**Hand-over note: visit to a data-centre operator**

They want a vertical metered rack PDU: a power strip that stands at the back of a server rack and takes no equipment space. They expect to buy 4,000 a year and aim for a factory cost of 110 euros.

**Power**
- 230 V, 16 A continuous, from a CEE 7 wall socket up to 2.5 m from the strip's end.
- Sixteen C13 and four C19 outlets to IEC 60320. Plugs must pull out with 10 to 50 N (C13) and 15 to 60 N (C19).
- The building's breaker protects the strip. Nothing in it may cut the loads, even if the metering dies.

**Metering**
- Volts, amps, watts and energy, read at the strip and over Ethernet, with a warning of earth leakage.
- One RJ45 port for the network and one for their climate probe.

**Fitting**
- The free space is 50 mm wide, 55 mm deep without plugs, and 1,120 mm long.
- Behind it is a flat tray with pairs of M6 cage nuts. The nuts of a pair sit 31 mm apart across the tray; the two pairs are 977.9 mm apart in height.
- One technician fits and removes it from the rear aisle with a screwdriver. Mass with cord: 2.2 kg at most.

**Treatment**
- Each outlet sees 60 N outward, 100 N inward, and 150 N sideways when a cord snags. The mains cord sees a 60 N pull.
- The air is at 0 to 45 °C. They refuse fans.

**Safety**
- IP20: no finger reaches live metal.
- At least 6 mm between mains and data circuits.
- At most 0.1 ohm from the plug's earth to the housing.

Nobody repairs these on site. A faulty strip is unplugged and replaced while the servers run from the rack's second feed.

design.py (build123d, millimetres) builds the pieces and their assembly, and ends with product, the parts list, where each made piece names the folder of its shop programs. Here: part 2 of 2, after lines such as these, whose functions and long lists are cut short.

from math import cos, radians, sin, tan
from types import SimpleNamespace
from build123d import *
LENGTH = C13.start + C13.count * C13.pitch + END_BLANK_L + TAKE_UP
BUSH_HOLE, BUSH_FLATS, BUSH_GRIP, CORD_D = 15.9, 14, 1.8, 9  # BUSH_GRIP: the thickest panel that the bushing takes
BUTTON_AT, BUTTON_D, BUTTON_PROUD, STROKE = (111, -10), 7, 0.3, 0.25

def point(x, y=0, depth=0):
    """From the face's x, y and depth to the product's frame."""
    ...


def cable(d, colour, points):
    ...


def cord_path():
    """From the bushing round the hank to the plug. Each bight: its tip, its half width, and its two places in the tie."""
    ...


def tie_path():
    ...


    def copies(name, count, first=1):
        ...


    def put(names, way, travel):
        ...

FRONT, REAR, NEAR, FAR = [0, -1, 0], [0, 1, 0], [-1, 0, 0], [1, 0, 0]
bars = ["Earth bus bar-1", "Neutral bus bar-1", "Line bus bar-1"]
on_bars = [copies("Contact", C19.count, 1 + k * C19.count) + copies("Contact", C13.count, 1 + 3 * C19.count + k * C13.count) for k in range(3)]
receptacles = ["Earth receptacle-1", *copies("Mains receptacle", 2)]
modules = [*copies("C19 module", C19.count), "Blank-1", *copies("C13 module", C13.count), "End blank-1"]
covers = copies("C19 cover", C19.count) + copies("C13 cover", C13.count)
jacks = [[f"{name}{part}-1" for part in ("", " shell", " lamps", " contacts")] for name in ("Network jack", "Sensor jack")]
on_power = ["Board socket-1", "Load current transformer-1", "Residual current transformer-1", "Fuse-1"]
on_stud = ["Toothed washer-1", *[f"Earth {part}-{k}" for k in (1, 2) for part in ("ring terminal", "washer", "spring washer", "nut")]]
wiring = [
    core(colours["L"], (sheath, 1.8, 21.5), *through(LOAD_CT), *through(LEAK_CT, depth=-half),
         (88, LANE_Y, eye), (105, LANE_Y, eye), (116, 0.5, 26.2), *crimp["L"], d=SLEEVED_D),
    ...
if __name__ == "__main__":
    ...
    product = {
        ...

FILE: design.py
        "joins": [
            *[[name, bar, "solder"] for bar, names in zip(bars, on_bars) for name in names],  # soft solder; chambers, combs and covers carry the loads
            *[[name, bar, "snap"] for name, bar in zip(receptacles, bars)],
            *[[cover, cover.replace("cover", "module"), "snap"] for cover in covers],
            ["Display lens-1", "Meter panel-1", "glue"], ["End pad-1", "End blank-1", "glue"], ["Pin guard-1", "Control board-1", "glue"],
            # The jacks' shells are soldered too: their tabs are drawn with the contacts
            *[[name, "Control board-1", "solder"] for name in ("Display-1", "Network jack contacts-1", "Sensor jack contacts-1", "Tactile switch-1", "Status LED-1", "Board header-1")],
            *[[name, "Power board-1", "solder"] for name in on_power],
            ["Earth stud-1", "Housing-1", "press"],  # self-clinching: the wall flows into a groove under its flush, ribbed head
            ["Strain relief bushing-1", "Cord plate-1", "snap"]],
        "joints": [{"name": "select", "type": "slide", "on": "frame", "moves": "button", "at": list(point(*BUTTON_AT)), "axis": REAR, "range": [0, STROKE]}],
        "cables": [cable(CORD_D, "#2b2d2c", cord_path()), cable(1, "black", tie_path()), *wiring],
        "order": [
            {"put": ["Housing-1"]}, put(["Liner-1"], FAR, LENGTH + 10), put(["Earth stud-1"], REAR, 15),
            {"group": "controller", "steps": [
                {"put": ["Control board-1"]}, put(["Display-1", "Status LED-1"], FRONT, 10), *[put(names, FRONT, 10) for names in jacks],
                put(["Tactile switch-1", "Tactile switch stem-1"], FRONT, 10), put(["Board header-1"], REAR, 10), put(["Pin guard-1"], REAR, 10), put(["Select button-1"], FRONT, 15)]},
            {"group": "power", "steps": [{"put": ["Power board-1"]}, put(on_power, FRONT, 10)]},
            {"group": "meter", "steps": [
                {"put": ["Meter panel-1"]}, put(["Display lens-1"], FRONT, 5), put(["@controller"], REAR, 25), put(["Short screw-1"], REAR, 15), put(copies("Spacer", 4), REAR, 25),
                put(["@power"], REAR, 25), put(copies("Board screw", 4), REAR, 40)]},
            *[{"group": pole, "steps": [{"put": [bar]}, put(names, FRONT, 25)]} for pole, bar, names in zip(("earth", "neutral", "line"), bars, on_bars)],
            {"group": "wired row", "steps": [  # the modules go on the soldered bars one by one; the linked row is pushed from a tray into the housing
                {"put": modules[:1]}, *[put([f"@{pole}"], REAR, 45) for pole in ("line", "neutral", "earth")],
                *[put([name], FRONT, 45) for name in modules[1:]],
                # The cord passes its plate and the meter's transformers before its cores are crimped
                *[put([f"Mains receptacle-{k}", f"Mains receptacle sleeve-{k}"], NEAR, 25) for k in (1, 2)], put(receptacles[:1], NEAR, 30),
                {"put": ["@meter"], "path": [[0, 6, 0], [-30, 0, 0]]}, *[put([cover], REAR, 25) for cover in covers]]},
            put(["Mains plug-1", "Mains plug contacts-1"], [0, 0, 1], 60),
            # The row slides in with the cord ahead of it. It waits 20 short of home, while a socket reaches the stud from the front
            *[put([name], FRONT, 50) for name in on_stud], put(["@wired row"], FAR, LENGTH + 10),
            put(["End pad-1"], FAR, 15),
            put(["Far plate-1"], FAR, 20), put(copies("Plate toothed washer", 2, 3), FAR, 20), put(copies("Plate screw", 2, 3), FAR, 20),
            put(["Cord plate-1"], NEAR, 20), put(copies("Plate toothed washer", 2), NEAR, 20), put(copies("Plate screw", 2), NEAR, 20),
            put(["Strain relief bushing-1"], NEAR, 45)],
        "show": [{"light": True, "seconds": 2}, {"move": {"select": STROKE}, "seconds": 0.5}, {"move": {"select": 0}, "seconds": 1},
                 {"move": {"select": STROKE}, "seconds": 0.5}, {"move": {"select": 0}, "seconds": 2}],
        "mounted": ["Cord plate-1", "Far plate-1"],
        "stands": False,
        "spec": {
            "volts": 230, "watts": 3680, "ip": 20, "grams": 1900, "amps": {bar: 16 for bar in bars},
            # The plug goes in either way round, so line and neutral both count as live
            "live": {name: 230 for name in (*bars[1:], *receptacles[1:], *on_bars[1], *on_bars[2], "Fuse-1")},
            "mates": [["C13 module-1", "C13"], ["C19 module-1", "C19"], ["Network jack-1", "RJ45 jack"], ["Mains plug-1", "CEE 7/7"]],
            "swap": {"pull": FRONT, "grip": "Housing-1", "tools": True},  # no handle: the rack's M6 screws come out and a hand takes the channel
            "loads": [*[{"on": name, "newtons": newtons, "way": way} for name in ("C19 module-4", "C13 module-8") for newtons, way in ((60, FRONT), (100, REAR))],
                      {"on": "C13 module-3", "newtons": 150, "way": [0, 0, 1]},  # a snagged cord
                      {"on": "Strain relief bushing-1", "newtons": 60, "way": NEAR}]},
    }
